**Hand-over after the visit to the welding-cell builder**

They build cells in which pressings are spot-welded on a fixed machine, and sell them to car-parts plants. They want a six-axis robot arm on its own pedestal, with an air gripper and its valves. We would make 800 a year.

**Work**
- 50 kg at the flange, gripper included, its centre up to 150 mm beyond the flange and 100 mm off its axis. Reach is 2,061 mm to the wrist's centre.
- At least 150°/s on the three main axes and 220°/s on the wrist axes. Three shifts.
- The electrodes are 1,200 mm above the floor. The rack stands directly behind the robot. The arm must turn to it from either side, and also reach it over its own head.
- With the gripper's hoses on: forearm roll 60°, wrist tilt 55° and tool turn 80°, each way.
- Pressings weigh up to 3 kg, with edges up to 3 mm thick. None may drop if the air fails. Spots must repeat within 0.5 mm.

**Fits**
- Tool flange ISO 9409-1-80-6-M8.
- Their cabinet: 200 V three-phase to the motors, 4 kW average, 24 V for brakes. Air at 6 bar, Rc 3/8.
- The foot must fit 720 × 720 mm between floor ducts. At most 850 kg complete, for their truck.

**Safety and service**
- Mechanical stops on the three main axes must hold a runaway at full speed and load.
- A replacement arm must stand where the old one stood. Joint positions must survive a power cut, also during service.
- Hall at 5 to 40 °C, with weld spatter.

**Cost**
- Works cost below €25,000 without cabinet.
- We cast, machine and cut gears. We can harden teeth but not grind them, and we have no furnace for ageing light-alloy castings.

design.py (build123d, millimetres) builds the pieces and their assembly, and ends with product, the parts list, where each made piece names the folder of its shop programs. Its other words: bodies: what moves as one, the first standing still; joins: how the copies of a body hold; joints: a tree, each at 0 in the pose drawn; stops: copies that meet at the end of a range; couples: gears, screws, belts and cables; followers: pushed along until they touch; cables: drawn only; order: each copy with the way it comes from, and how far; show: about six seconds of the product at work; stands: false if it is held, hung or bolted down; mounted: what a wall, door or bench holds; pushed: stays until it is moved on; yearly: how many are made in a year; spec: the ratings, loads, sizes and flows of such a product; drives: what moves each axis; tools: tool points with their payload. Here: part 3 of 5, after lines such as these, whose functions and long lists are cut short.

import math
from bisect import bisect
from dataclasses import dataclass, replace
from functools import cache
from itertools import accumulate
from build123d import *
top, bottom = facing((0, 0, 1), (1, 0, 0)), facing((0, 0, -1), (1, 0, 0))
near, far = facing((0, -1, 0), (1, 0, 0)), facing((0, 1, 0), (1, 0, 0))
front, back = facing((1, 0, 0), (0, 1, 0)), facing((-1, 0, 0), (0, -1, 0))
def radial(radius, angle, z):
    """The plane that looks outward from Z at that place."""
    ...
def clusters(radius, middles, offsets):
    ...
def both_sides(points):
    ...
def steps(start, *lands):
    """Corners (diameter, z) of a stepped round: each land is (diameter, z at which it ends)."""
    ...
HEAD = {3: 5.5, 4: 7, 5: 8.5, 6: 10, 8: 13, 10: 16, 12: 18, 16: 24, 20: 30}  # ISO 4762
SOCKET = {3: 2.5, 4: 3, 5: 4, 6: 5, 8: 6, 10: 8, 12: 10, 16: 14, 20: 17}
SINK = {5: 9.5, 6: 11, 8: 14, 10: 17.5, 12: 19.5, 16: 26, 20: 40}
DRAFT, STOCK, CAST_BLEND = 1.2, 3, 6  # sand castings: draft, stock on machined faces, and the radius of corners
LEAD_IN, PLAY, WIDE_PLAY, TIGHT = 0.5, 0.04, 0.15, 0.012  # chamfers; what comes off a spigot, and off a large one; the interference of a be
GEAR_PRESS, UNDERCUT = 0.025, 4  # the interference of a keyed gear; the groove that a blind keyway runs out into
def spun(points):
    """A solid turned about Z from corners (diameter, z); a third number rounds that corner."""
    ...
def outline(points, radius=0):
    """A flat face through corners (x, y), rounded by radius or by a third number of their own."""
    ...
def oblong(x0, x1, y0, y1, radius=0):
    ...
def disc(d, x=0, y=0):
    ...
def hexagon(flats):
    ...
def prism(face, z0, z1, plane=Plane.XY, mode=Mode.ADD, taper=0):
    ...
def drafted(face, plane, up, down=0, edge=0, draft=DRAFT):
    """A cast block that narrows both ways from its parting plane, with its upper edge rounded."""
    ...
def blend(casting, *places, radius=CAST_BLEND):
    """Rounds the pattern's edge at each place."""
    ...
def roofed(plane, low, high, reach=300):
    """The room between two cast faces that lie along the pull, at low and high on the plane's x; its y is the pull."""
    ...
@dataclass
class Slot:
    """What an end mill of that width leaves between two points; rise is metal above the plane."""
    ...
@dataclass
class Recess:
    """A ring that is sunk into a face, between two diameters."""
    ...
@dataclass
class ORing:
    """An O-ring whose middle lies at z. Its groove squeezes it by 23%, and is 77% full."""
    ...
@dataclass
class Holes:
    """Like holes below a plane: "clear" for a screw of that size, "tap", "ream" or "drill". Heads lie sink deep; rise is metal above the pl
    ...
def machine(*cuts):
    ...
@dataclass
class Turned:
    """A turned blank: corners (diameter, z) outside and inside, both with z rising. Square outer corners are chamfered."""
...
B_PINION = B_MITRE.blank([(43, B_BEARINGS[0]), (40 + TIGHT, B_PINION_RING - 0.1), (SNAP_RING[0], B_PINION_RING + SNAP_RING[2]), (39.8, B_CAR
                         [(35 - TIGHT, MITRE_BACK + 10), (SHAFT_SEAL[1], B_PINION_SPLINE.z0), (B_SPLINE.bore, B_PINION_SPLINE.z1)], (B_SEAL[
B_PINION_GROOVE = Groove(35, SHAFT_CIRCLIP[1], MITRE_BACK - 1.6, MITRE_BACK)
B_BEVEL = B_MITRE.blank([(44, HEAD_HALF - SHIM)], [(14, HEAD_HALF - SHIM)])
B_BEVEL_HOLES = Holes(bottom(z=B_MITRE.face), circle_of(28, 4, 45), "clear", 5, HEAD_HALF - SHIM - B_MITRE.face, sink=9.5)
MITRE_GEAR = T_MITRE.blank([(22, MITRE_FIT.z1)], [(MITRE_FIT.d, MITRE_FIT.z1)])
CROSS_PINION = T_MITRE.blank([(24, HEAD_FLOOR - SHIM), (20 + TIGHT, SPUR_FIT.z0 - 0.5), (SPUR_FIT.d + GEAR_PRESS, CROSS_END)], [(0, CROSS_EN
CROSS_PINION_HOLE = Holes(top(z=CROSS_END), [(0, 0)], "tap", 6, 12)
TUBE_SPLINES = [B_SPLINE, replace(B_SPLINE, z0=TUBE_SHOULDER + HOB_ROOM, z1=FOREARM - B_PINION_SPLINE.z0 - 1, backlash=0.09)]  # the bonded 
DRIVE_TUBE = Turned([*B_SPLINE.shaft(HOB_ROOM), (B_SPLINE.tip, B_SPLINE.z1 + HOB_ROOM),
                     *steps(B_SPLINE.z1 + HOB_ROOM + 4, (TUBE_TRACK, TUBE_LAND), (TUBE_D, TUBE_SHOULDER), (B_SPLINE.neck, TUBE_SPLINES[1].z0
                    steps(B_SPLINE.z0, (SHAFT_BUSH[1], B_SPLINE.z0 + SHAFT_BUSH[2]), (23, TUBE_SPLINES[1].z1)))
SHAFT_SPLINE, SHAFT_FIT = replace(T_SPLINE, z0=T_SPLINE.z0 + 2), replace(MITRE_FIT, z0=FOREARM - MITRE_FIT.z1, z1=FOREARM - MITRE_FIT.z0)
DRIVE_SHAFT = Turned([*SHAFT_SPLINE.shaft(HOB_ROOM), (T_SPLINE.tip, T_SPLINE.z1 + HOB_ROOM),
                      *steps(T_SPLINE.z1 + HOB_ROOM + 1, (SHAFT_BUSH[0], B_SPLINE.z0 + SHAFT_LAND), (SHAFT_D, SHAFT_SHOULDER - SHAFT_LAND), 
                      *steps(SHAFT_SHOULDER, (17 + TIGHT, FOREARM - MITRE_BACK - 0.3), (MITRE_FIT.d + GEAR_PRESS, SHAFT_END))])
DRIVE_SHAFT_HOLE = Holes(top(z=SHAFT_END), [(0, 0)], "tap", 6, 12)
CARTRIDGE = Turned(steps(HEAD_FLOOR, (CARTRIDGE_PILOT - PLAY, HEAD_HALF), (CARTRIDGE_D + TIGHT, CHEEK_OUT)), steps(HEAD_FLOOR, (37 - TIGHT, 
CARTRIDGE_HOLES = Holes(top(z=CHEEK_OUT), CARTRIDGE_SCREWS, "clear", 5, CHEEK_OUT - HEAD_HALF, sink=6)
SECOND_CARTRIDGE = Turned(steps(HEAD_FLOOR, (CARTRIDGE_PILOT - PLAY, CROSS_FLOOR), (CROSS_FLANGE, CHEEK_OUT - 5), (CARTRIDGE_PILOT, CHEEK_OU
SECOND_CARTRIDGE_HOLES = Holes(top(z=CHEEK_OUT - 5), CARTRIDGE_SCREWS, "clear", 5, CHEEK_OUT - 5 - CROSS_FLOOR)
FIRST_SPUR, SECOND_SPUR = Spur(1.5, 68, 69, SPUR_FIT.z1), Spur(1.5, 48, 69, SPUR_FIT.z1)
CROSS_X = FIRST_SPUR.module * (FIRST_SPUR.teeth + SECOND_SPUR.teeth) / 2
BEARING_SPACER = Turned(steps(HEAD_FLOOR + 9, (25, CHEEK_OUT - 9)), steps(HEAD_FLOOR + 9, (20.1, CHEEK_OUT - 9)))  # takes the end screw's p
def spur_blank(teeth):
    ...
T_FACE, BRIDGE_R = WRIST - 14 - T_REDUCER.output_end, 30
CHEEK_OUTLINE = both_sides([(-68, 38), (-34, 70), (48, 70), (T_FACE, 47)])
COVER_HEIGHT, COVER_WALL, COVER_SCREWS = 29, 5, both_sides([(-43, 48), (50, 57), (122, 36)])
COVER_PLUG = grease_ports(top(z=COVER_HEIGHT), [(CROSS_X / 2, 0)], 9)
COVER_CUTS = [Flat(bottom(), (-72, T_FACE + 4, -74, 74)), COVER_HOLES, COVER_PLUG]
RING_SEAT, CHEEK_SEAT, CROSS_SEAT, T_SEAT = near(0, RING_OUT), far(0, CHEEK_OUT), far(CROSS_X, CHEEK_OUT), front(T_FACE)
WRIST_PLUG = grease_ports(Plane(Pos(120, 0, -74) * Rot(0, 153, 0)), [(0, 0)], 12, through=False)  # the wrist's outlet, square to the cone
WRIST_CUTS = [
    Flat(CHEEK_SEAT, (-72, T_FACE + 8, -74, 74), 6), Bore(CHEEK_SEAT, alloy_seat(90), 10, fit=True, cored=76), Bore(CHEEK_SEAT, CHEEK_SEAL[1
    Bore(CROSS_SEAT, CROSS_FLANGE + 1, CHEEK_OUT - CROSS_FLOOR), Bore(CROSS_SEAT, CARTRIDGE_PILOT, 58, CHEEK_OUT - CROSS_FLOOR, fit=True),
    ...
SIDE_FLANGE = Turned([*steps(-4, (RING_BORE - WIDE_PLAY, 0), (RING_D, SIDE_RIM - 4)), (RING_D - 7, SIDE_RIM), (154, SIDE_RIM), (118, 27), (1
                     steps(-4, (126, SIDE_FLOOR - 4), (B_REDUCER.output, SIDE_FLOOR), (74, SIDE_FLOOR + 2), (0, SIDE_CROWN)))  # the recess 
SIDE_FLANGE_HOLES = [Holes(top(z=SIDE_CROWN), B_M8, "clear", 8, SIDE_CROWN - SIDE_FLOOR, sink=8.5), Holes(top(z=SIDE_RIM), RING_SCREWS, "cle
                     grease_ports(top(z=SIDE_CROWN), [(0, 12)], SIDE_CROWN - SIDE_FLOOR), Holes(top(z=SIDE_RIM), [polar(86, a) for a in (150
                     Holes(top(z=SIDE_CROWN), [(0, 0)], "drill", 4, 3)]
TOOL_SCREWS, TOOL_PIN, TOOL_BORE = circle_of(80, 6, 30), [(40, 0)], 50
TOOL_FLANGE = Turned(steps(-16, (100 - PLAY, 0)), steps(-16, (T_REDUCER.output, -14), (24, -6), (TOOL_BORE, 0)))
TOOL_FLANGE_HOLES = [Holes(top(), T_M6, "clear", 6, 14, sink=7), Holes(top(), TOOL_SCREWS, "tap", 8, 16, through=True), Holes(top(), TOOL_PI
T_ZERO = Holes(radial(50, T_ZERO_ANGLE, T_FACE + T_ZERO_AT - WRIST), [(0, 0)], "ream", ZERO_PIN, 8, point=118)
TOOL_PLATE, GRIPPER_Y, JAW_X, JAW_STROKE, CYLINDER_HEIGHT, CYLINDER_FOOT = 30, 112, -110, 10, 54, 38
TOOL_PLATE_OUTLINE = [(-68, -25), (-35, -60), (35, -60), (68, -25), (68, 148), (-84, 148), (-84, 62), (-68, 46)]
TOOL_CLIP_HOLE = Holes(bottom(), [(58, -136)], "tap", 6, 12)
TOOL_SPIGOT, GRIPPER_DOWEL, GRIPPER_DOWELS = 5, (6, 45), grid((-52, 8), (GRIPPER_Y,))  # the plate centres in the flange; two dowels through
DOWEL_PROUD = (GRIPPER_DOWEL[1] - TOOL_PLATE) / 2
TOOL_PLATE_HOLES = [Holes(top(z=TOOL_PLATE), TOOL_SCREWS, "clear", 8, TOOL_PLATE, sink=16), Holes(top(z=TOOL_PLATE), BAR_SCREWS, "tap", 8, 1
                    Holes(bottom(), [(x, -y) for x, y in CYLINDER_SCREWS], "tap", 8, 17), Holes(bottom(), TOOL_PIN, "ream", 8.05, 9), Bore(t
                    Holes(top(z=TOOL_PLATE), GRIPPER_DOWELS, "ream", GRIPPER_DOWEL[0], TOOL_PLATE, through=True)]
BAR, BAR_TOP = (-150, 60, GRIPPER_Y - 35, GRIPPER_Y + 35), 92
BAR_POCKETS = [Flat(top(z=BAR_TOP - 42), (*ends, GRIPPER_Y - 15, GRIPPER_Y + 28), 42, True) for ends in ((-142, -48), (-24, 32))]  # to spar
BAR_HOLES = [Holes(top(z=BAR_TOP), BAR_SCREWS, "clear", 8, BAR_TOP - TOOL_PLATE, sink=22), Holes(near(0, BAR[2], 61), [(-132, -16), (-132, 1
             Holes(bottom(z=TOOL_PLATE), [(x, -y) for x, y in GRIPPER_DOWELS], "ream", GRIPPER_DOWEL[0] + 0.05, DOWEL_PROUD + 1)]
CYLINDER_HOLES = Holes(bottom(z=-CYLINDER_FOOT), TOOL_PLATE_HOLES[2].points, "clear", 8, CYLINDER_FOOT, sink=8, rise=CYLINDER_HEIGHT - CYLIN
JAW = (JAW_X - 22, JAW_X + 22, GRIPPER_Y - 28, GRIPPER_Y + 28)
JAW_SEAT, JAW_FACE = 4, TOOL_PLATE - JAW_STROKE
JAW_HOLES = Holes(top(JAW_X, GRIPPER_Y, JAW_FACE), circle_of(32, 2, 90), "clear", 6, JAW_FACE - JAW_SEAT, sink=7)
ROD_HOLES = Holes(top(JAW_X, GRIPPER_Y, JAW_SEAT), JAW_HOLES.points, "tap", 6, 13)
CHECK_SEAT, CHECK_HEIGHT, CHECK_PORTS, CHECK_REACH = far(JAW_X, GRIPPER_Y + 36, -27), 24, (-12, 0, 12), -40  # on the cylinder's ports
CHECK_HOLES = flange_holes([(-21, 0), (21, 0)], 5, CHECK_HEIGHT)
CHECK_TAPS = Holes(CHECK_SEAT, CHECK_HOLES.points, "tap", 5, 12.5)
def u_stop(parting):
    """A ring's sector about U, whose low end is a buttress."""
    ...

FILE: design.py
def casing_pattern():
    parting, along = near(0, CASING_PARTING), top(0, CASING_PARTING)
    behind = U_BACK + STOCK - CASING_PARTING
    with BuildPart() as casing:
        add(Solid.extrude(front(70) * outline(CASING_SECTION), (140, 0, 0)) & roofed(along, MOTOR_PAD["B"] - 5, R_FACE + 4))
        add(drafted(oblong(MOTOR_PAD["T"] - 5, 98, 149, 284, 5), parting, 125, 7))  # the T motor's pad
        add(drafted(disc(246), parting, CASING_PARTING - U_FACE + STOCK, behind))
        add(drafted(oblong(-113, 100, 20, 133, 18), parting, 75, behind - 2, edge=5))
        add(drafted(outline([(60, -60), (106, -56), (192, 84), (192, 130), (60, 130)], 12), parting, 42, behind - 4, edge=5))  # the gusset
        add(drafted(disc(32, 125, 116), parting, 101, edge=2))  # the grease inlet's boss
        add(drafted(outline([(90, 40, 3), (103, 40, 3), (103, 84, 34), (188, 94, 3), (188, 124, 3), (90, 124, 3)]), parting, 62))  # the web that sweeps round under it
        add(drafted(oblong(72, 100, 177, 237, 6), parting, 130, edge=1.5))  # the user's pad
        add(u_stop(parting))
        add(U_SEAT * spun([(0, -53), (188, -53, 10), (U_REDUCER.pilot - 2 * STOCK, STOCK + 1), (0, STOCK + 1)]), mode=Mode.SUBTRACT)
        blend(casing, (119, -101, 103), (116, -67, 37), (143, -21, 74))  # the roots of the boss and the gusset
    return casing.part


def casing_core():
    with BuildPart() as core:
        prism(outline(CHAMBER_SECTION, 12), CHAMBER_BACK, CHAMBER_FRONT, front())
        fillet(core.faces().filter_by(Axis.X).edges(), 4)
        prism(disc(R_REDUCER.pilot - 2 * STOCK), -30, 10, R_SEAT)
        prism(disc(T_RETAINER[1] + 4), -STOCK, STOCK, T_BOSS, Mode.SUBTRACT, 20)
        add(drafted(oblong(R_FACE - 10, R_FACE + 80, ELBOW_OFFSET - 64, ELBOW_OFFSET + 64, 6), near(0, CASING_PARTING), 38, 88).split(front(R_FACE + 1.5)))
    return core.part


def make_casing():
    with BuildPart() as casing:
        add(casing_pattern())
        add(casing_core(), mode=Mode.SUBTRACT)
        machine(*CASING_CUTS)
    return casing.part


def forearm_pattern():
    with BuildPart() as forearm:
        add(front() * Rot(0, 0, 45) * spun(FOREARM_SHAPE))
        add(front(ROOT) * spun([(0, -8), (ROOT_D, -8), (ROOT_D - 4, ROOT_LENGTH + 8), (0, ROOT_LENGTH + 8)]) & roofed(near(), ROOT - 4, ROOT + ROOT_LENGTH + 3))
        with BuildPart(mode=Mode.PRIVATE) as rib:
            loft([top(z=ROOT + ROOT_LENGTH - 2) * outline(both_sides([(30, 24, 0), (75, 13, 7)])), top(z=-470) * outline(both_sides([(30, 12, 0), (49, 8, 5)]))])
        add([front() * Rot(0, 0, 90 * k) * rib.part for k in range(4)])
        blend(forearm, *[(-566, y, z) for y, z in clusters(56, (0, 90, 180, 270), (-15, 15))])  # the ribs' roots
        add(drafted(oblong(ROOT + 2, ROOT + ROOT_LENGTH - 6, 1 - R_ZERO, -60, 4), top(), 10, 10, draft=8))  # the pad for the zero pin
        add(drafted(oblong(-228, -198, -13, 13, 8), top(z=48), 11, edge=2, draft=10))  # the pad for a user's hose guide
        add(near() * spun([(0, -60), (HEAD_D, -60), (HEAD_D, 20, 3), (B_REDUCER.flange, 24, 3), (B_REDUCER.flange, 60), (0, 60)]) & roofed(front(), -HEAD_HALF - 4, HEAD_HALF + 4))
        add(front() * Rot(0, 0, 30) * spun([(0, 20), (75, 20), (74, NOSE + 2), (0, NOSE + STOCK + 1)]))
        add(drafted(oblong(-67, -40, 30, HEAD_HALF - 1, 3), top(), 10, 10, draft=8))  # the pad for the cartridge's screws
    return forearm.part


def forearm_core():
    with BuildPart() as core:
        add(front() * spun(FOREARM_ROOM))
        add(near() * spun([(0, STOCK - HEAD_FLOOR), (HEAD_CORE, STOCK - HEAD_FLOOR, 3), (HEAD_CORE, 85), (0, 95)]))
    return core.part


def make_forearm():
    with BuildPart() as forearm:
        add(forearm_pattern())
        add(forearm_core(), mode=Mode.SUBTRACT)
        machine(*FOREARM_CUTS)
    return forearm.part


def wrist_housing_pattern():
    across, swing = front(), math.radians(180 - TRAVEL["B"][1])
    apex = CROSS_X - BRIDGE_R / math.sin(swing)
    with BuildPart() as housing:
        add(front() * spun([(0, 50), (166, 50), (156, 112, 30), (127, T_FACE + 6), (0, T_FACE + 6)]) & roofed(near(), 0, T_FACE + 4))
        prism(outline([(apex, 0, BRIDGE_R), (apex + 100, 100 * math.tan(swing)), (apex + 100, -100 * math.tan(swing))]), -CHEEK_OUT + 8, -RING_OUT, near(), Mode.INTERSECT)
        add(Solid.extrude(near() * disc(RING_D), (0, -100, 0)) & roofed(across, RING_OUT - 5, -CHEEK_IN))
        add(Solid.extrude(far() * outline([(x + 4 * (x == T_FACE), y) for x, y in CHEEK_OUTLINE], 14), (0, 100, 0)) & roofed(across, CHEEK_IN, CHEEK_OUT + 4) & roofed(near(), -68, T_FACE + 4))
    return housing.part

def wrist_housing_core():
    with BuildPart() as core:
        add(near() * spun([(0, -90), (78, -90), (78, 16), (RING_BORE - 7, 23), (RING_BORE - 7, 115), (0, 135)]))
        add(front() * spun([(0, 82), (60, 82, 10), (60, 116), (94, 116, 4), (94, 162), (0, 172)]))
        prism(disc(38), 0, 90, far(CROSS_X + 1))
        add(drafted(oblong(-48, 116, 80, 104, 6), top(), 46, 46))
    return core.part


def make_wrist_housing():
    with BuildPart() as housing:
        add(wrist_housing_pattern())
        add(wrist_housing_core(), mode=Mode.SUBTRACT)
        machine(*WRIST_CUTS)
    return housing.part


def gear_cover_pattern():
    with BuildPart() as cover:
        add(drafted(outline(CHEEK_OUTLINE, 14), top(z=-STOCK), COVER_HEIGHT + STOCK, edge=3, draft=2))
    return cover.part


def gear_cover_core():
    with BuildPart() as core:
        add(drafted(outline(both_sides([(-57, 65, 55), (CROSS_X + 41, 35, 39)])), top(z=-STOCK), COVER_HEIGHT + STOCK - COVER_WALL, 25, edge=4, draft=2))
        prism(disc(20, *COVER_PLUG.points[0]), COVER_HEIGHT - COVER_PLUG.depth, COVER_HEIGHT, mode=Mode.SUBTRACT, taper=-20)
    return core.part


def make_gear_cover():
    with BuildPart() as cover:
        add(gear_cover_pattern())
        add(gear_cover_core(), mode=Mode.SUBTRACT)
        machine(*COVER_CUTS)
    return cover.part


# ---------------------------------------------------------------- gears, shafts and flanges


def keyed_gear(blank, teeth, motor):
    with BuildPart() as gear:
        revolve(blank.section(), Axis.Z)
        teeth.hob()
        machine(motor.undercut)
        motor.keyway.broach()
    return gear.part


def broached_gear(blank, teeth, drive, *cuts):
    with BuildPart() as gear:
        revolve(blank.section(), Axis.Z)
        machine(*cuts)
        teeth.hob()
        drive.broach()
    return gear.part


def screwed_gear(blank, teeth, holes):
    with BuildPart() as gear:
        revolve(blank.section(), Axis.Z)
        machine(holes)
        teeth.hob()
    return gear.part


def drilled_flange(blank, holes):
    with BuildPart() as flange:
        revolve(blank.section(), Axis.Z)
        machine(*holes)
    return flange.part


def make_input_gear():
    return keyed_gear(INPUT_GEAR, INPUT_TEETH, LARGE_MOTOR)


def make_u_input_gear():
    return keyed_gear(U_INPUT_GEAR, U_TEETH, ELBOW_MOTOR)


def make_wrist_pinion():
    return keyed_gear(WRIST_PINION, PINION_TEETH, WRIST_MOTOR)


def make_r_pinion():
    return keyed_gear(R_PINION, R_PINION_TEETH, WRIST_MOTOR)


def make_centre_gear():
    return screwed_gear(CENTRE_GEAR, CENTRE_TEETH, CENTRE_GEAR_HOLES)


def make_r_gear():
    return screwed_gear(R_WHEEL, R_WHEEL_TEETH, R_WHEEL_HOLES)


def make_b_gear():
    return broached_gear(B_WHEEL, B_WHEEL_TEETH, B_SPLINE, B_WHEEL_HOLES)


def make_t_gear():
    return broached_gear(T_WHEEL, T_WHEEL_TEETH, T_SPLINE, *T_WHEEL_CUTS)


def make_first_spur_gear():
    return broached_gear(spur_blank(FIRST_SPUR), FIRST_SPUR, SPUR_FIT.keyway)


def make_second_spur_gear():
    return broached_gear(spur_blank(SECOND_SPUR), SECOND_SPUR, SPUR_FIT.keyway)


def make_b_bevel_pinion():
    with BuildPart() as pinion:
        revolve(B_PINION.section(), Axis.Z)
        machine(B_PINION_GROOVE)
        B_MITRE.cut()
        B_PINION_SPLINE.broach()
    return pinion.part


def make_b_bevel_gear():
    with BuildPart() as gear:
        revolve(B_BEVEL.section(), Axis.Z)
        B_MITRE.cut()
        machine(B_BEVEL_HOLES)
    return gear.part


def make_mitre_gear():
    with BuildPart() as gear:
        revolve(MITRE_GEAR.section(), Axis.Z)
        T_MITRE.cut()
        MITRE_FIT.keyway.broach()
    return gear.part


def make_cross_pinion():
    with BuildPart() as pinion:
        revolve(CROSS_PINION.section(), Axis.Z)
        T_MITRE.cut()
        machine(SPUR_FIT.slot, CROSS_PINION_HOLE)
    return pinion.part


def make_drive_tube():
    with BuildPart() as tube:
        revolve(DRIVE_TUBE.section(), Axis.Z)
        for spline in TUBE_SPLINES:
            spline.hob()
    return tube.part


def make_drive_shaft():
    with BuildPart() as shaft:
        revolve(DRIVE_SHAFT.section(), Axis.Z)
        SHAFT_SPLINE.hob()
        machine(SHAFT_FIT.slot, DRIVE_SHAFT_HOLE)
    return shaft.part


def make_output_flange():
    return drilled_flange(OUTPUT_FLANGE, OUTPUT_FLANGE_HOLES)


def make_bearing_housing():
    return drilled_flange(CARTRIDGE, [CARTRIDGE_HOLES])


def make_second_bearing_housing():
    return drilled_flange(SECOND_CARTRIDGE, [SECOND_CARTRIDGE_HOLES])


def make_b_pinion_cartridge():
    return drilled_flange(B_CARTRIDGE, [B_CARTRIDGE_HOLES])


def make_nose_cover():
    with BuildPart() as cover:
        revolve(NOSE_COVER.section(), Axis.Z)
        prism(oblong(*NOSE_OUTLINE), -NOSE_SPIGOT, NOSE_PLATE, mode=Mode.INTERSECT)
        machine(NOSE_HOLES, NOSE_PLUG)
    return cover.part


def make_tube_bearing_housing():
    return drilled_flange(STEADY, [])


def make_bearing_spacer():
    return drilled_flange(BEARING_SPACER, [])


def make_side_flange():
    return drilled_flange(SIDE_FLANGE, SIDE_FLANGE_HOLES)


def make_tool_flange():
    return drilled_flange(TOOL_FLANGE, [*TOOL_FLANGE_HOLES, T_ZERO])


def motor_square(motor, corner=9):
    half = motor.square / 2
    return both_sides([(-half, half - corner), (corner - half, half), (half - corner, half), (half, half - corner)])


def motor_adapter(motor, pilot, cuts):
    with BuildPart() as adapter:
        prism(outline(motor_square(motor)), 0, ADAPTER)
        prism(disc(pilot - PLAY), ADAPTER, ADAPTER + ADAPTER_SPIGOT)
        machine(*cuts)
    return adapter.part


def make_motor_adapter():
    return motor_adapter(LARGE_MOTOR, LARGE_ADAPTER_PILOT, LARGE_ADAPTER_CUTS)


def make_u_motor_adapter():
    return motor_adapter(ELBOW_MOTOR, ELBOW_ADAPTER_PILOT, ELBOW_ADAPTER_CUTS)


# ---------------------------------------------------------------- plates, brackets and the gripper


def flat_plate(face, thickness, *holes):
    with BuildPart() as plate:
        prism(face, 0, thickness)
        machine(*holes)
    return plate.part


def make_pedestal_foot():
    half = PEDESTAL_FOOT / 2
    return flat_plate(oblong(-half, half, -half, half, 10), FOOT_PLATE, ANCHOR_HOLES)


def make_pedestal_top():
    half = PEDESTAL_TOP / 2
    return flat_plate(oblong(-half, half, -half, half, 3).cut(disc(PEDESTAL_VENT)), TOP_PLATE + SKIM, *PEDESTAL_CUTS)


def make_pedestal_rib():
    return flat_plate(oblong(0, RIB_WIDTH, 0, COLUMN_HEIGHT), RIB_PLATE)


def make_pedestal_column():
    with BuildPart() as column:
        with BuildSketch():
            RectangleRounded(COLUMN, COLUMN, COLUMN_CORNER)
            RectangleRounded(COLUMN - 2 * COLUMN_WALL, COLUMN - 2 * COLUMN_WALL, COLUMN_CORNER - COLUMN_WALL, mode=Mode.SUBTRACT)
        extrude(amount=COLUMN_HEIGHT)
    return column.part


STOP_LEVER_HOLE = Holes(top(z=STOP_PLATE), [(0, 0)], "ream", STOP_PIN, STOP_PLATE, through=True)
STRAP_HOLES = flange_holes(STRAP_SCREWS, 6, STRAP_SIZE[2])


def make_stop_lever():
    """Its head flares, so that the turret's dog bears on a whole flank 2 degrees past either end of S."""
    side = [(-21, 21, 16), (14, 21, 16), (32, STOP_WIDTH / 2, 20), (98, STOP_WIDTH / 2, 8), (STOP_LENGTH, 30, 3)]
    return flat_plate(outline(both_sides(side)), STOP_PLATE, STOP_LEVER_HOLE)


def make_l_stop():
    return flat_plate(outline(L_STOP_OUTLINE), L_STOP_WIDTH, L_STOP_HOLES)


def make_turret_strap():
    width, height, thickness = STRAP_SIZE
    return flat_plate(oblong(-width / 2, width / 2, -height / 2, height / 2, 4), thickness, STRAP_HOLES)


def make_shim():
    return flat_plate(disc(44), SHIM, flange_holes(B_BEVEL_HOLES.points, 5, SHIM), Holes(top(z=SHIM), [(0, 0)], "drill", 14.5, SHIM, through=True))


def retainer(bore, outside, holes):
    return flat_plate(disc(outside).cut(disc(bore)), RETAINER, holes)


def make_t_retainer():
    return retainer(*T_RETAINER, T_RETAINER_HOLES)


def make_b_retainer():
    return retainer(*B_RETAINER, B_RETAINER_HOLES)


def make_connector_plate():
    with BuildPart() as plate:
        with BuildSketch():
            x, y = EARTH_AT[0] - EARTH_ROOM, EARTH_AT[1] + EARTH_ROOM
            add(outline([(-134, 9), (x, 9), (x, y), (134, y), (134, 210), (-134, 210)], 5))
            with Locations(*HOODS):
                RectangleRounded(*HOOD_WINDOW, 2, mode=Mode.SUBTRACT)
            with Locations(*INLETS):
                Circle(INLET_WINDOW / 2, mode=Mode.SUBTRACT)
        extrude(amount=PANEL_SHEET)
        machine(PANEL_HOLES, *PANEL_TAPS)
    return plate.part


def make_backup_board():
    x, y = BOARD_SIZE[0] / 2, BOARD_SIZE[1] / 2
    return flat_plate(oblong(-x, x, -y, y), BOARD, Holes(top(z=BOARD), BOARD_HOLES, "drill", 3.2, BOARD, through=True))


def bent_plate(strip, y0, y1, holes):
    with BuildPart() as plate:
        extrude(Pos(0, y0, 0) * strip.section(), y1 - y0, dir=(0, 1, 0))
        machine(*holes)
    return plate.part


def make_saddle():
    return bent_plate(SADDLE, -SADDLE_WIDTH / 2, SADDLE_WIDTH / 2, [SADDLE_HOLES])


def make_lower_harness_plate():
    return bent_plate(LOWER_PLATE, -PLATE_HALF, PLATE_HALF, LOWER_PLATE_HOLES)


def make_upper_harness_plate():
    return bent_plate(UPPER_PLATE, -PLATE_HALF, PLATE_HALF, UPPER_PLATE_HOLES)


def make_valve_bracket():
    return bent_plate(VALVE_BRACKET, 96, 188, VALVE_BRACKET_HOLES)


def make_turret_bracket():
    with BuildPart() as bracket:
        add(bent_plate(TURRET_BRACKET, -230, -44, TURRET_BRACKET_HOLES))
        prism(outline([(-188, -1), (-188, 16, 2), (-229, 16, 4), (-229, 45, 4), (-184, 45, 3), (-178, 72, 8), (-153, 107, 6), (-132, 107, 6), (-102, 36, 8), (-102, 7), (-43, 7), (-43, -1)]), 170, 270, front(), Mode.INTERSECT)
        prism(outline([(240, -102), (270, -102), (270, -40), (210, -40)]), -1, 10, mode=Mode.SUBTRACT)
    return bracket.part


def make_turret_post():
    with BuildPart() as post:
        add(bent_plate(TURRET_POST, -218, -110, TURRET_POST_HOLES))
        prism(oblong(-166, -90, -20, 192, 6), 40, 100, front(), Mode.SUBTRACT)
    return post.part


def make_elbow_bracket():
    with BuildPart() as bracket:
        add(bent_plate(ELBOW_BRACKET, 122, 273, ELBOW_BRACKET_HOLES))
        prism(outline([(110, 149), (186, 149), (222, 123), (320, 123), (320, 183), (264, 183), (190, 228), (180, 228, 2), (180, 280), (110, 280)]), -1, GUARD_REACH + 1, mode=Mode.INTERSECT)
    return bracket.part


def make_harness_guard():
    with BuildPart() as guard:
        add(bent_plate(GUARD, 0, 208, [GUARD_HOLES, GUARD_CLIP_HOLE, GUARD_TIE_HOLES]))
        for corners in [(-40, -1), (-90, -1), (-90, 50)], [(-90, 56), (-52, 96), (-50, 156), (-27, 174), (-16, 174), (-16, 210), (-90, 210)]:
            prism(outline(corners), GUARD_INSIDE, GUARD_INSIDE + 10, mode=Mode.SUBTRACT)
    return guard.part


def make_harness_guide():
    return flat_plate(outline([(110, 276), (166, 276), (166, 336), (218, 336), (250, 294), (278, 320), (226, 369), (110, 372)], 4), BRACKET_SHEET, GUIDE_HOLES,
                      Holes(top(z=BRACKET_SHEET), [(244, 321), (262, 319)], "drill", 6, BRACKET_SHEET, through=True))


def make_valve_plate():
    return flat_plate(oblong(*VALVE_PLATE, 8), VALVE_SHEET, *VALVE_PLATE_HOLES)


def make_gripper_plate():
    with BuildPart() as plate:
        prism(outline(TOOL_PLATE_OUTLINE, 12), 0, TOOL_PLATE)
        prism(disc(TOOL_BORE - PLAY), -TOOL_SPIGOT, 0)
        machine(*TOOL_PLATE_HOLES)
    return plate.part


def make_fixed_jaw():
    with BuildPart() as bar:
        prism(oblong(*BAR, 3), TOOL_PLATE, BAR_TOP)
        machine(*BAR_HOLES, *BAR_POCKETS)
    return bar.part


def make_moving_jaw():
    with BuildPart() as jaw:
        prism(oblong(*JAW, 3), JAW_SEAT, JAW_FACE)
        machine(JAW_HOLES)
    return jaw.part


# ---------------------------------------------------------------- bought parts

GAP = 0.2  # between the parts of a bought unit
O_RING, O_RING_AT, B_INPUT, T_INPUT = 5.7, -10, 46, 26
O_RINGS = {"S": S_O_RING, "L": ORing(L_REDUCER.pilot - 10, O_RING, O_RING_AT), "U": ORing(U_REDUCER.pilot - 10, O_RING, O_RING_AT), "Cartridge": B_O_RING, "Nose": NOSE_O_RING}

def stator(motor):
    half, notch = motor.square / 2, motor.bolt_circle / 2 / math.sqrt(2) - HEAD[motor.screw] / 2 - 3
    with BuildPart() as case:
        prism(outline(motor_square(motor)), -motor.flange, 0)
        prism(disc(motor.spigot - PLAY), 0, MOTOR_SPIGOT)
        for inset, z0, z1 in (0, motor.flange, 22), (2, 22, motor.stator - 8), (0, motor.stator - 8, motor.stator), (3, motor.stator, motor.brake - 16), (1, motor.brake - 16, motor.brake):
            prism(oblong(inset - half, half - inset, inset - half, half - inset, 0.42 * motor.square), -z1, -z0)
        with PolarLocations(0, 4):
            add(Solid.extrude(top(z=-motor.flange) * oblong(notch - 10, half - 1, notch - 10, half - 1, 3), (0, 0, motor.flange - motor.stator)))
        with PolarLocations(0, 4):
            add(Solid.extrude(top(z=-motor.flange) * oblong(notch, 2 * half, notch, 2 * half, 8), (0, 0, -motor.brake)), mode=Mode.SUBTRACT)
        with PolarLocations(0, 4):
            add([Solid.extrude(top(z=-motor.flange) * oblong(half - 12, half - 1, y - 0.8, y + 0.8), (0, 0, motor.flange - motor.stator))
                 for y in [side * (0.17 * motor.square + 3.2 * k) for side in (1, -1) for k in (-1, 0, 1)]])  # the frame's fine ribs
        add(spun([(0, -motor.length), (ENCODER_D - 4, -motor.length, 6), (ENCODER_D, -motor.brake), (0, -motor.brake)]))
        with PolarLocations(0, 4):
            add([Solid.extrude(top(z=-motor.stator) * disc(8, half - 6, y), (0, 0, -5)) for y in (5 - notch, notch - 5)])  # the tie bolts' heads
        for plug, socket in motor.sockets:
            rim = plug.d / 2 + 4
            prism(oblong(-rim, rim, -rim, rim, 3), -20, -6, socket)
            prism(disc(plug.d), -6, 4, socket)
        if motor.seal:
            prism(disc(motor.seal[1]), MOTOR_SPIGOT - motor.seal[2], MOTOR_SPIGOT, mode=Mode.SUBTRACT)
        add(spun([(0, 8 - motor.length), *rotor_shape(motor, GAP), (0, motor.key.z0)]), mode=Mode.SUBTRACT)
        machine(motor.holes, *[Holes(radial(half, 90 * k, -motor.flange / 2), [(0, 0)], "drill", 5, 8) for k in range(4)])
    return case.part


def rotor_shape(motor, room=0):
    """Encoder disc, brake disc, magnet drum and front journal."""
    return steps(8 - motor.length + GAP - room, (10 + room, 20 - motor.length - room), (50 + room, 22 - motor.length + room), (motor.shaft + room, -motor.stator - 24 - room), (0.6 * motor.square + room, -motor.stator - 16 + room),
                 (motor.shaft + room, 10 - motor.stator - room), (0.56 * motor.square + 5 * room, room - 22), (motor.shaft + 8 + room, motor.key.z0))


def rotor(motor):
    with BuildPart() as shaft:
        add(spun([(0, 8 - motor.length + GAP), *rotor_shape(motor), *steps(motor.key.z0, (motor.shaft - 0.02, motor.shaft_end)), (0, motor.shaft_end)]))
        prism(oblong(0, motor.key.floor - 0.3, 0.02 - motor.key.width / 2, motor.key.width / 2 - 0.02), motor.key.z0 + 3, motor.key.z1 - 1)
        machine(motor.end_hole)
    return shaft.part


def spigot(d):
    return d - (WIDE_PLAY if d > 110 else PLAY)


def reducer_case(unit):
    with BuildPart() as case:
        bore = min(unit.output, unit.pilot - 12) + GAP
        revolve(Turned(steps(-unit.pilot_length, (spigot(unit.pilot), 0), (unit.flange, unit.case_holes.depth), (unit.case, unit.case_end)), steps(-unit.pilot_length, (bore, unit.case_end))).section(), Axis.Z)
        prism(disc(unit.output + GAP), 4, unit.case_end, mode=Mode.SUBTRACT)
        prism(disc(unit.output + 4 + GAP), 8 - GAP / 2, unit.case_end - 6 + GAP / 2, mode=Mode.SUBTRACT)
        if unit.pilot_length > 20:
            prism(disc(unit.pilot).cut(disc(unit.pilot - 9.4)), O_RING_AT - 3.25, O_RING_AT + 3.25, mode=Mode.SUBTRACT)
        for angle, half, inner, outer, z0, z1 in unit.pads:
            prism(oblong(z0, z1, -half, half, 2), inner, outer, radial(0, angle, 0))
        machine(unit.case_holes, unit.zero)
    return case.part


def o_ring(size):
    with BuildPart() as cord:
        Torus((size.bore + size.cord) / 2, size.cord / 2)
    return cord.part


def reducer_output(unit, *input_lands, nose=0):
    with BuildPart() as carrier:
        prism(disc(min(unit.output, unit.pilot - 12) - PLAY), 1 - unit.pilot_length, 5)
        prism(disc(spigot(unit.output)), 5, unit.output_end)
        prism(disc(unit.output + 4), 8, unit.case_end - 6)  # the main bearings
        if nose:
            prism(disc(spigot(nose)), unit.output_end, unit.output_end + 3)
        add(spun([(0, -unit.pilot_length), *steps(-unit.pilot_length, *[(d + GAP / 2, z) for d, z in input_lands]), (0, input_lands[-1][1])]), mode=Mode.SUBTRACT)
        if nose:
            prism(disc(R_BORE), 0, unit.output_end + 3, mode=Mode.SUBTRACT)
        for passage in unit.ways:
            prism(disc(*passage), -unit.pilot_length, unit.output_end, mode=Mode.SUBTRACT)
        machine(*unit.output_holes)
    return carrier.part


def journal(d, end, start=0, room=0):
    """The lands of a reducer's input, with the bearings that locate it drawn as a collar."""
    return (d, start + 2 - room), (d + 6, start + end - 2 + room), (d, start + end + room)


def reducer_first_stage(teeth):
    """In the motor's coordinates. The planet gears that an input gear enters are drawn as one sleeve that turns with it"""
    with BuildPart() as sleeve:
        revolve(Turned(steps(teeth.z0 + 2, (teeth.tip + 24, teeth.z1 + 10)), steps(teeth.z0 + 2, (teeth.tip + GAP, teeth.z1 + 10))).section(), Axis.Z)
        extrude([Pos(gap.center().X / 36, gap.center().Y / 36, 2) * gap for gap in teeth.gaps()[::math.ceil(teeth.teeth / 3)]], teeth.z1 - teeth.z0, dir=(0, 0, 1))
        prism(disc(teeth.module * (teeth.teeth - 0.5)), teeth.z0, teeth.z1 + 10, mode=Mode.SUBTRACT)
    return sleeve.part


def first_stage_room(teeth, motor_face):
    """The lands that a carrier leaves for the input gear and that sleeve."""
    return (teeth.tip + 8, motor_face + teeth.z0 + 2 - GAP / 2), (teeth.tip + 24, motor_face + teeth.z1 + 10 + GAP / 2)


S_CASE_HOLES = Holes(top(z=S_CASE_TOP), S_CASE_SCREWS, "tap", 12, 23)
S_INPUT_HOLES = Holes(top(z=CENTRE_TEETH.z0), CENTRE_GEAR_HOLES.points, "tap", 6, 12)
R_INPUT_HOLES = Holes(bottom(z=R_WHEEL_TEETH.z1), R_WHEEL_SCREWS, "tap", 5, 11)
B_INPUT_HOLES = Holes(bottom(z=HEAD_HALF), B_BEVEL_HOLES.points, "tap", 5, 10)
T_INPUT_HOLE = Holes(bottom(z=T_MITRE.face + 0.5), [(0, 0)], "tap", 6, 12)


def make_s_reducer_carrier():
    with BuildPart() as carrier:
        outside = steps(BASE_HEIGHT - 8, (S_PILOT - WIDE_PLAY, BASE_HEIGHT), (S_FLANGE, S_FLANGE_TOP), (S_HUB, 220), (S_HUB + 8, 258), (S_HUB, S_CASE_TOP - 2), (S_SEAL[0], S_TUBE_TOP))
        revolve(Turned(outside, steps(BASE_HEIGHT - 8, (S_TUBE_BORE, S_TUBE_TOP))).section(), Axis.Z)
        room = [(d + GAP / 2, z) for d, z in ((S_INPUT, 220 - GAP / 2), (S_INPUT + 6, 258 + GAP / 2), (S_INPUT, S_CASE_TOP))]
        add(spun([(S_SEAL[0], 215 - GAP), *steps(215 - GAP, *room), (S_SEAL[0], S_CASE_TOP)]), mode=Mode.SUBTRACT)
        prism(disc(12, 0, S_INPUT / 2 + 5), S_INLET.plane.origin.Z - 5, S_CASE_TOP, mode=Mode.SUBTRACT)  # the grease's way past the cycloidal discs
        machine(S_FLANGE_HOLES, S_INLET, Holes(S_INLET.plane, [(0, 0)], "drill", GREASE_WAY, (S_FLANGE - S_INPUT) / 2 - 5, through=True))
    return carrier.part


def make_s_reducer_case():
    with BuildPart() as case:
        inside = steps(S_FLANGE_TOP + 4, (S_HUB + GAP, 220 - GAP / 2), (S_HUB + 8 + GAP, 258 + GAP / 2), (S_HUB + GAP, S_CASE_TOP))
        revolve(Turned(steps(S_FLANGE_TOP + 4, (S_CASE - WIDE_PLAY, S_CASE_TOP)), inside).section(), Axis.Z)
        middle = S_O_RING.bore + S_O_RING.cord
        machine(S_CASE_HOLES, Recess(top(z=S_CASE_TOP), middle - S_O_RING.width, middle + S_O_RING.width, S_O_RING.depth))
    return case.part


def make_s_reducer_input():
    return drilled_flange(Turned(steps(215, (S_INPUT, 220), (S_INPUT + 6, 258), (S_INPUT, CENTRE_TEETH.z0), (S_GEAR_PILOT - PLAY, 280)), steps(215, (S_SEAL[0] + 2, 280))), [S_INPUT_HOLES])


def make_r_reducer_input():
    start = B_SPLINE.z1 + 1
    return drilled_flange(Turned(steps(start, (R_WHEEL_PILOT - PLAY, R_WHEEL_TEETH.z1), *journal(R_INPUT, 60, R_FACE)), steps(start, (R_BORE, R_FACE + 60))), [R_INPUT_HOLES])


def make_b_reducer_input():
    return drilled_flange(Turned(steps(HEAD_HALF - 6, (14 - PLAY, HEAD_HALF), *journal(B_INPUT, 36, HEAD_HALF))), [B_INPUT_HOLES])


def make_t_reducer_input():
    blank = Turned(steps(T_MITRE.face + 0.5, (MITRE_FIT.d + GEAR_PRESS, MITRE_BACK), *journal(T_INPUT, T_JOURNAL, T_FACE - CROSS_X)))
    return drilled_flange(blank, [MITRE_FIT.slot, T_INPUT_HOLE])


def make_key():
    with BuildPart() as key:
        with BuildSketch():
            SlotOverall(*KEY[:2])
        extrude(amount=KEY[2])
    return key.part


def stop_buffer(pad):
    return flat_plate(oblong(-pad.length / 2, pad.length / 2, -pad.width / 2, pad.width / 2, 2), pad.height, pad.hole)


def ring(bore, outside, width):
    with BuildPart() as part:
        with BuildSketch():
            Circle(outside / 2)
            Circle(bore / 2, mode=Mode.SUBTRACT)
        extrude(amount=width)
    return part.part


def bearing_ring(number, inner):
    bore, outside, width = BEARINGS[number]
    race = bore + 0.32 * (outside - bore)
    room = 0 if inner else 0.02
    track = steps(0, (race + 5 * room, 0.3 * width - room), (bore + 0.7 * (outside - bore) + room, 0.7 * width + room), (race + 5 * room, width))  # the row of balls
    with BuildPart() as part:
        add(spun([(bore if inner else outside, 0), *track, (bore if inner else outside, width)]))
    return part.part


def circlip(groove, outside, thickness):
    with BuildPart() as clip:
        add(ring(groove, outside, thickness))
        prism(oblong(0, outside, -groove / 10, groove / 10), 0, thickness, mode=Mode.SUBTRACT)
    return clip.part


def lip_seal(bore, outside, width):
    with BuildPart() as seal:
        add(ring(bore, outside, width))
        add(Pos(0, 0, 2) * ring(bore + 4, outside - 4, width), mode=Mode.SUBTRACT)
    return seal.part


@cache
def cap_screw(size, length):
    with BuildPart() as screw:
        add(spun([(0, -length), (size - 1.2, -length), (size, 0.6 - length), (size, 0), (HEAD[size], 0), (HEAD[size], 0.9 * size), (HEAD[size] - 0.18 * size, size), (0, size)]))
        prism(hexagon(SOCKET[size]), 0.45 * size, size, mode=Mode.SUBTRACT)
    return screw.part


def dowel(d, length):
    with BuildPart() as pin:
        revolve(Turned(steps(0, (d, length))).section(), Axis.Z)
    return pin.part


def screw_plug(d):
    with BuildPart() as plug:
        revolve(Turned(steps(-8, (d, 0))).section(), Axis.Z)  # its taper thread is drawn parallel
        prism(hexagon(d / 2), -4, 0, mode=Mode.SUBTRACT)
    return plug.part


BUNDLE_D, CLIP_BAND, CLIP_WIDTH, LUG_SHEET, LUG_REACH = 30, 2, 15, 1, 24


def clip_eye(d):
    """The middle of a P-clip's loop, with Z along the cable."""
    return near(d / 2 + 13, 0, d / 2 + CLIP_BAND)


def p_clip(d):
    with BuildPart() as clip:
        prism(disc(d + 2 * CLIP_BAND - 0.2), -CLIP_WIDTH / 2, CLIP_WIDTH / 2, clip_eye(d))
        prism(oblong(-8, clip_eye(d).origin.X, -CLIP_WIDTH / 2, CLIP_WIDTH / 2), 0, CLIP_BAND)
        prism(disc(d), -CLIP_WIDTH, CLIP_WIDTH, clip_eye(d), Mode.SUBTRACT)
        machine(flange_holes([(0, 0)], 6, CLIP_BAND))
    return clip.part


def make_lock_nut():
    with BuildPart() as nut:
        prism(hexagon(10), 0, 5.2)
        prism(disc(9), 5.2, 7)
        prism(disc(6), 0, 7, mode=Mode.SUBTRACT)
    return nut.part


def make_earth_lug():
    with BuildPart() as lug:
        prism(oblong(-5.5, 5.5, -15, 5.5, 4), 0, LUG_SHEET)
        prism(disc(8), 12, LUG_REACH, near(z=4.2))
        machine(flange_holes([(0, 0)], 6, LUG_SHEET))
    return lug.part


def make_stop_pivot():
    with BuildPart() as pivot:
        revolve(Turned(steps(-22, (STOP_THREAD, 0), (STOP_PIN - PLAY, STOP_SHOULDER), (30, STOP_SHOULDER + 14))).section(), Axis.Z)
        prism(hexagon(10), STOP_SHOULDER + 6, STOP_SHOULDER + 15, mode=Mode.SUBTRACT)
    return pivot.part


def motor_plug(size):
    d, reach = size.d, size.reach
    with BuildPart() as plug:
        add(spun([(0, 4), (d, 4), (d, -4), *steps(-4, (d + 6, 8), (d + 1, 0.6 * reach)), (0.8 * d, 0.6 * reach + 4), (0.7 * d, reach), (0, reach)]))
    return plug.part


HOOD_GLAND, HOOD_REACH, POWER_CODE, SIGNAL_CODE = -36, 112, (-12, -52), (12, -52)  # a coding pin lets each hood onto its own socket only


def base_socket(code):
    with BuildPart() as socket:
        prism(oblong(-22, 22, -70, 70, 4), 0, 4)
        prism(oblong(-21, 21, -60, 60, 5), 4, 26)
        prism(oblong(-16, 16, -52, 52, 2), -18, 0)
        prism(disc(5, *code), 26, 36)
        machine(flange_holes(HOOD_SCREWS, 4, 4))
    return socket.part


def cable_hood(code):
    with BuildPart() as hood:
        prism(outline([(-60, 26), (60, 26), (60, 62, 20), (8, 90, 20), (-60, 90, 5)]), -21, 21, front())
        fillet(hood.faces().filter_by(Axis.X).edges().filter_by(lambda e: e.center().Z > 27), 4)
        prism(oblong(-25, 25, -8, 8, 2), 27, 74)  # the locking lever
        prism(hexagon(36), 90, 100, top(0, HOOD_GLAND))
        prism(disc(34), 100, HOOD_REACH, top(0, HOOD_GLAND))
        prism(disc(5 + GAP, *code), 26, 37, mode=Mode.SUBTRACT)
    return hood.part


def flanged_inlet(nose):
    with BuildPart() as inlet:
        prism(oblong(-20, 20, -20, 20, 4), 0, 4)
        prism(nose, 4, 26)
        prism(disc(INLET_WINDOW - 2), -16, 0)
        machine(flange_holes(INLET_SCREWS, 4, 4))
    return inlet.part


def make_battery():
    with BuildPart() as pack:
        prism(oblong(-46, 46, -12, 12, 3), 0, 4)
        prism(oblong(-32, 32, -12, 12, 4), 4, 40)
        machine(flange_holes(BATTERY_SCREWS, 4, 4))
    return pack.part


def make_main_valve():
    with BuildPart() as valve:
        prism(oblong(-36, 54, -52, 36, 3), 0, VALVE_FOOT)
        prism(oblong(-31, 31, -44, 24, 4), VALVE_FOOT, VALVE_HEIGHT)
        prism(oblong(-26, 29, 24, 76, 4), VALVE_FOOT - 6, VALVE_HEIGHT - 4)
        prism(disc(28), 76, 108, far(14, 0, 38))  # silencer
        prism(disc(20), 54, 76, front(0, -18, 11))
        machine(MAIN_VALVE_HOLES, coil_sockets([(0, 0)]))
    return valve.part


def make_gripper_valve():
    with BuildPart() as valve:
        prism(oblong(-34, 68, -60, 26, 3), 0, VALVE_FOOT)
        prism(oblong(-32, 24, -38, 20, 4), VALVE_FOOT, VALVE_HEIGHT)
        prism(oblong(24, 66, -34, 12, 4), VALVE_FOOT, VALVE_HEIGHT - 8)
        for x in -12, 42:
            prism(disc(19), 60, 114, near(x, 0, 10.5))  # silencers
        machine(GRIP_VALVE_HOLES, coil_sockets([(0, 0)]))
    return valve.part


def make_valve_bank():
    with BuildPart() as bank:
        prism(oblong(-44, 58, -132, 118, 3), 0, VALVE_FOOT)
        for _, y in BANK_VALVES:
            prism(oblong(-58, 74, y - 19, y + 19, 3), VALVE_FOOT, VALVE_HEIGHT - 10)
            prism(oblong(-32, 44, y - 20, y + 20, 3), VALVE_FOOT, VALVE_HEIGHT)
        for x in -14, 26:
            prism(disc(18), 132, 160, near(x, 0, 10.5))  # supply fitting and silencer
        machine(BANK_HOLES, coil_sockets(BANK_VALVES))
    return bank.part


def make_valve_plug():
    with BuildPart() as plug:  # EN 175301-803 form A, with its centre screw
        prism(oblong(-15, 15, -15, 15, 3), 0, 28)
        prism(disc(21), 15, 38, back(0, 0, 15))
        prism(disc(3), -6, 0)
        prism(disc(6), 28, 30)
    return plug.part


def make_gripper_cylinder():
    with BuildPart() as body:
        prism(oblong(JAW_X - 32, 20, GRIPPER_Y - 36, GRIPPER_Y + 36, 3), -CYLINDER_HEIGHT, 0)
        prism(oblong(-82, 30, GRIPPER_Y - 40, GRIPPER_Y + 2, 2), -CYLINDER_HEIGHT, -CYLINDER_FOOT, mode=Mode.SUBTRACT)
        prism(disc(50 + GAP, JAW_X, GRIPPER_Y), -40, JAW_STROKE - 26, mode=Mode.SUBTRACT)
        for x, y in JAW_HOLES.points:
            prism(disc(12.1, JAW_X + x, GRIPPER_Y + y), -20, 0, mode=Mode.SUBTRACT)
        for z in -12, -42:  # the sunk screws of its end cap
            machine(Recess(near(JAW_X - 20, GRIPPER_Y - 36, z), HEAD[5], SINK[5] + 0.5, 4))
            prism(hexagon(SOCKET[5]), -3, 0, near(JAW_X - 20, GRIPPER_Y - 36, z), Mode.SUBTRACT)
        located, (x, y) = GRIPPER_DOWELS  # a hole for one dowel, and a slot for the other
        pin = GRIPPER_DOWEL[0] + 0.05, DOWEL_PROUD + 1
        machine(CYLINDER_HOLES, CHECK_TAPS, Holes(top(), [located], "ream", *pin), Slot(top(), (x - 0.5, y), (x + 0.5, y), *pin))
    return body.part


def make_check_valve():
    with BuildPart() as valve:
        prism(oblong(-28, 28, -19, 19, 2), 0, CHECK_HEIGHT)
        for y in CHECK_PORTS:
            prism(disc(11), 28, -CHECK_REACH, back(0, y, CHECK_HEIGHT / 2))  # two push-in fittings, and the pressure switch's plug between them
        machine(CHECK_HOLES)
    return valve.part


def make_gripper_piston():
    with BuildPart() as piston:
        prism(disc(50, JAW_X, GRIPPER_Y), -40, -26)
        for x, y in JAW_HOLES.points:
            prism(disc(12, JAW_X + x, GRIPPER_Y + y), -26, JAW_SEAT)
        machine(ROD_HOLES)
    return piston.part


# ---------------------------------------------------------------- where everything stands

ON_FOREARM = AT_FOREARM * front(-FOREARM).location
ON_PANEL = AT_BASE * PANEL.location
BEHIND_PANEL = ON_PANEL * Rot(0, 180, 0)
ON_CASING_SIDE = AT_CASING * SIDE_SEAT.location
ON_ARM_PADS = AT_ARM * Pos(0, 0, PLATE_SEAT)
AT_TURRET_BRACKET, AT_TURRET_POST = (AT_TURRET * Pos(0, 0, z) * Rot(0, 0, -90) for z in (BRACKET_SEAT, POST_SEAT))
AT_VALVE_BRACKET = AT_CASING * Pos(0, 0, CASING_TOP) * Rot(0, 0, -90)
AT_VALVE_PLATE = AT_CASING * near(0, VALVE_PLATE_Y).location
AT_MAIN_VALVE, AT_GRIP_VALVE, AT_BANK = (AT_VALVE_PLATE * Pos(*p, VALVE_SHEET) for p in (MAIN_VALVE_AT, GRIP_VALVE_AT, BANK_AT))
AT_BATTERY = BEHIND_PANEL * Pos(-BATTERY_AT[0], BATTERY_AT[1])
AT_BOARD = BEHIND_PANEL * Pos(-BOARD_AT[0], BOARD_AT[1], SPACER)
AT_STRAPS = [AT_TURRET * near(x, STRAP_SEAT, STRAP_Z).location for x in STRAP_X]
AT_HOODS, AT_INLETS = ([ON_PANEL * Pos(*p, PANEL_SHEET) for p in points] for points in (HOODS, INLETS))
AT_SADDLES = [AT_TURRET_POST * POST_SADDLE.location * Rot(0, 0, -90), AT_TURRET_BRACKET * BRACKET_SADDLE.location * Rot(0, 0, -90),
              ON_ARM_PADS * Pos(LOWER_SADDLE, 0, BRACKET_SHEET + LOWER_STEP) * Rot(0, 0, 90), ON_ARM_PADS * Pos(UPPER_SADDLE, 0, BRACKET_SHEET) * Rot(0, 0, 90),
              AT_BASE * Pos(BOX_SADDLE, 0, BOX_FLOOR) * Rot(0, 0, 90)]
AT_CUFFS = [place * near(z=SADDLE_BORE / 2).location for place in AT_SADDLES]  # Z along the harness, away from the base
AT_GUARD = ON_CASING_SIDE * GUARD_ON_BRACKET
AT_GUARD_CLIP, AT_VALVE_CLIP, AT_TOOL_CLIP = (hole.seats(frame)[0] * Rot(0, 0, turn) for hole, frame, turn in
                                              ((GUARD_CLIP_HOLE, AT_GUARD, 22), (VALVE_CLIP_HOLE, AT_VALVE_PLATE, -90), (TOOL_CLIP_HOLE, AT_TOOL, -90)))
AT_EARTH = EARTH_HOLE.seats(AT_BASE)[0]
AT_VALVE_PLUGS = coil_sockets([(0, 0)]).seats(AT_MAIN_VALVE, AT_GRIP_VALVE) + coil_sockets(BANK_VALVES).seats(AT_BANK)

MOTORS = {"S": LARGE_MOTOR, "L": LARGE_MOTOR, "U": ELBOW_MOTOR, "R": WRIST_MOTOR, "B": WRIST_MOTOR, "T": WRIST_MOTOR}
MOTOR_FACE = {"S": AT_TURRET * bottom(*S_MOTOR, S_PAD + ADAPTER).location, "L": AT_TURRET * near(SHOULDER_X, L_BACK + ADAPTER, SHOULDER_Z).location,
              "U": AT_CASING * near(0, U_BACK + ADAPTER).location, **{axis: ON_R_AXIS * Pos(*WRIST_MOTOR_AT[axis], MOTOR_PAD[axis]) for axis in "RBT"}}
AT_MOTOR = {axis: MOTOR_FACE[axis] * Rot(0, 0, turn) for axis, turn in {"S": S_MOTOR_ANGLE, "L": -90, "U": 180, "R": 0, "B": 0, "T": 90}.items()}
AT_ADAPTERS = [AT_MOTOR["S"], MOTOR_FACE["L"] * Rot(0, 0, 180)]  # S weeps outward, L downward
AT_PLUGS = {axis: [AT_MOTOR[axis] * socket.location for _, socket in motor.sockets] for axis, motor in MOTORS.items()}

# Each gear is turned so that its teeth stand in its mate's gaps.
SHAFT_TURN = 180 / T_MITRE.teeth
SECOND_TURN = SECOND_SPUR.meshing(FIRST_SPUR, -POSE["B"], 0)
AT_ROTOR = {"S": MOTOR_FACE["S"] * Rot(0, 0, -INPUT_TEETH.meshing(CENTRE_TEETH, 0, S_MOTOR_ANGLE)), "L": MOTOR_FACE["L"], "U": MOTOR_FACE["U"],
            **{axis: MOTOR_FACE[axis] * Rot(0, 0, PINION_TEETH.meshing(T_WHEEL_TEETH, POSE["R"] + SHAFT_TURN, WRIST_MOTOR_ANGLE[axis])) for axis in "RBT"}}
AT_SHAFTS = ON_FOREARM * Rot(0, 0, SHAFT_TURN)
AT_T_RETAINER, AT_B_RETAINER = AT_CASING * T_BOSS.location, AT_SHAFTS * bottom(z=R_WHEEL_TEETH.z0).location
AT_B_CARTRIDGE, AT_NOSE = AT_FOREARM * back().location, AT_FOREARM * front(NOSE).location
AT_B_PINION = AT_SHAFT_MITRE = AT_SHAFTS * bottom(z=FOREARM).location
AT_B_BEVEL = AT_FOREARM * near().location * Rot(0, 0, SHAFT_TURN - 180 / B_MITRE.teeth)
AT_CARTRIDGES = [AT_FOREARM * far().location, AT_WRIST * far(CROSS_X).location]
AT_CROSS = [AT_CARTRIDGES[0], AT_CARTRIDGES[1] * Rot(0, 0, SECOND_TURN)]
AT_T_INPUT = AT_WRIST * front(CROSS_X).location * Rot(0, 0, SHAFT_TURN - SECOND_TURN)
AT_T_OUTPUT = AT_TOOL * Pos(0, 0, T_FACE - WRIST)
AT_COVER, AT_SIDE_FLANGE = AT_WRIST * CHEEK_SEAT.location, AT_WRIST * RING_SEAT.location
AT_MITRE_WASHERS = [place * bottom(z=T_MITRE.face).location for place in (AT_SHAFT_MITRE, AT_T_INPUT)]
AT_END_WASHERS = AT_MITRE_WASHERS + [place * Pos(0, 0, SPUR_FIT.z1) for place in AT_CROSS]
AT_KEYS = [MITRE_FIT.key_seat(AT_SHAFT_MITRE), MITRE_FIT.key_seat(AT_T_INPUT), *map(SPUR_FIT.key_seat, AT_CROSS)]
AT_STOP_LEVER, AT_CHECK_VALVE = AT_BASE * Pos(STOP_PIVOT, 0, STOP_Z), AT_TOOL * CHECK_SEAT.location
AT_L_STOP = AT_TURRET * Plane(L_STOP_SEAT.origin, (-1, 0, 0), (0, 1, 0)).offset(-L_STOP_WIDTH / 2).location
BUFFERS = {axis: (name, body, [frame * flank.location for flank in flanks]) for axis, name, body, frame, flanks in
           (("S", "S stop buffer", "base", AT_BASE, LUG_FLANKS), ("L", "L stop buffer", "lower arm", AT_ARM, L_DOG.flanks()), ("U", "Stop buffer", "lower arm", AT_ARM, U_DOG.flanks()))}

# Five rooms hold grade 00 grease, each with an inlet and an outlet: S, L, U, the casing's gears with R, and the wrist. Every lip faces its grease.
# The wrist has two pairs: side flange to nose cover for B, and gear cover to housing for T. An outlet stays open while its room is filled and run warm.
# Their flat joints have liquid gasket; the screws of the wrist motors and of the B pinion's cartridge, whose holes reach the grease, have their threads sealed.
GREASE_PLUGS = [(body, seat) for body, frame, ports in (("base", AT_BASE, [S_INLET]), ("turret", AT_TURRET, TURRET_PLUGS), ("lower arm", AT_ARM, ARM_PLUGS), ("casing", AT_CASING, CASING_PLUGS),
                                                        ("wrist", AT_SIDE_FLANGE, SIDE_FLANGE_HOLES[2:3]), ("wrist", AT_WRIST, [WRIST_PLUG]),
                                                        ("wrist", AT_COVER, [COVER_PLUG]), ("forearm", AT_NOSE, [NOSE_PLUG])) for port in ports for seat in port.seats(frame)]

# Bearings: place, then the body and the piece that the inner ring is pressed on, then those of the outer ring. A ring without a piece slides in as its unit is fitted.
# All but the 60/32 are open, and run in their room's grease. C3 and C4 clearance make up for the tight rings.
BEARING_KINDS = {6003: "C3", "60_32": "2RS C3", 6808: "C3", 6814: "C4", 6904: "C3", 6905: "C4", 6910: "C3"}
BEARING_SEATS = {
    6003: [(MOTOR_FACE["R"] * Pos(0, 0, R_PINION_BEARING), "R rotor", "R pinion-1", "casing", None),
           (AT_B_PINION * Pos(0, 0, MITRE_BACK), "T shaft", "Drive shaft-1", "B tube", "B bevel pinion-1")],
    "60_32": [(ON_FOREARM * bottom(z=STEADY_END).location, "B tube", None, "forearm", "Tube bearing housing-1")],
    6808: [(ON_R_AXIS * Pos(0, 0, R_WHEEL_TEETH.z0), "B tube", "B gear-1", "R input", "R gear-1"),
           *[(AT_B_PINION * Pos(0, 0, z), "B tube", "B bevel pinion-1", "forearm", None) for z in B_BEARINGS]],
    6814: [(AT_CARTRIDGES[0] * Pos(0, 0, CHEEK_OUT - 10), "forearm", "Bearing housing-1", "wrist", "Wrist housing-1")],
    6904: [(AT_CARTRIDGES[k] * Pos(0, 0, z), shaft, f"Cross pinion-{k + 1}", body, housing)
           for k, (shaft, body, housing) in enumerate([("first cross shaft", "forearm", "Bearing housing-1"), ("second cross shaft", "wrist", "Second bearing housing-1")]) for z in (HEAD_FLOOR, CHEEK_OUT - 9)],
    6905: [(ON_R_AXIS * Pos(0, 0, T_WHEEL_BEARING), "T shaft", "T gear-1", "casing", "Casing-1")],
    6910: [(MOTOR_FACE["S"] * Pos(0, 0, S_BEARING), "S rotor", None, "turret", "Turret-1")]}

# Cap screws, grade 12.9: size, length, body and seats. In or on aluminium they are tightened to 3 N m (M4), 6 (M5), 10 (M6), 25 (M8) and 50 (M10).
SCREWS = {
    "Foot screw": (20, 55, "base", BASE_FOOT_HOLES.seats(AT_BASE, lift=3)),
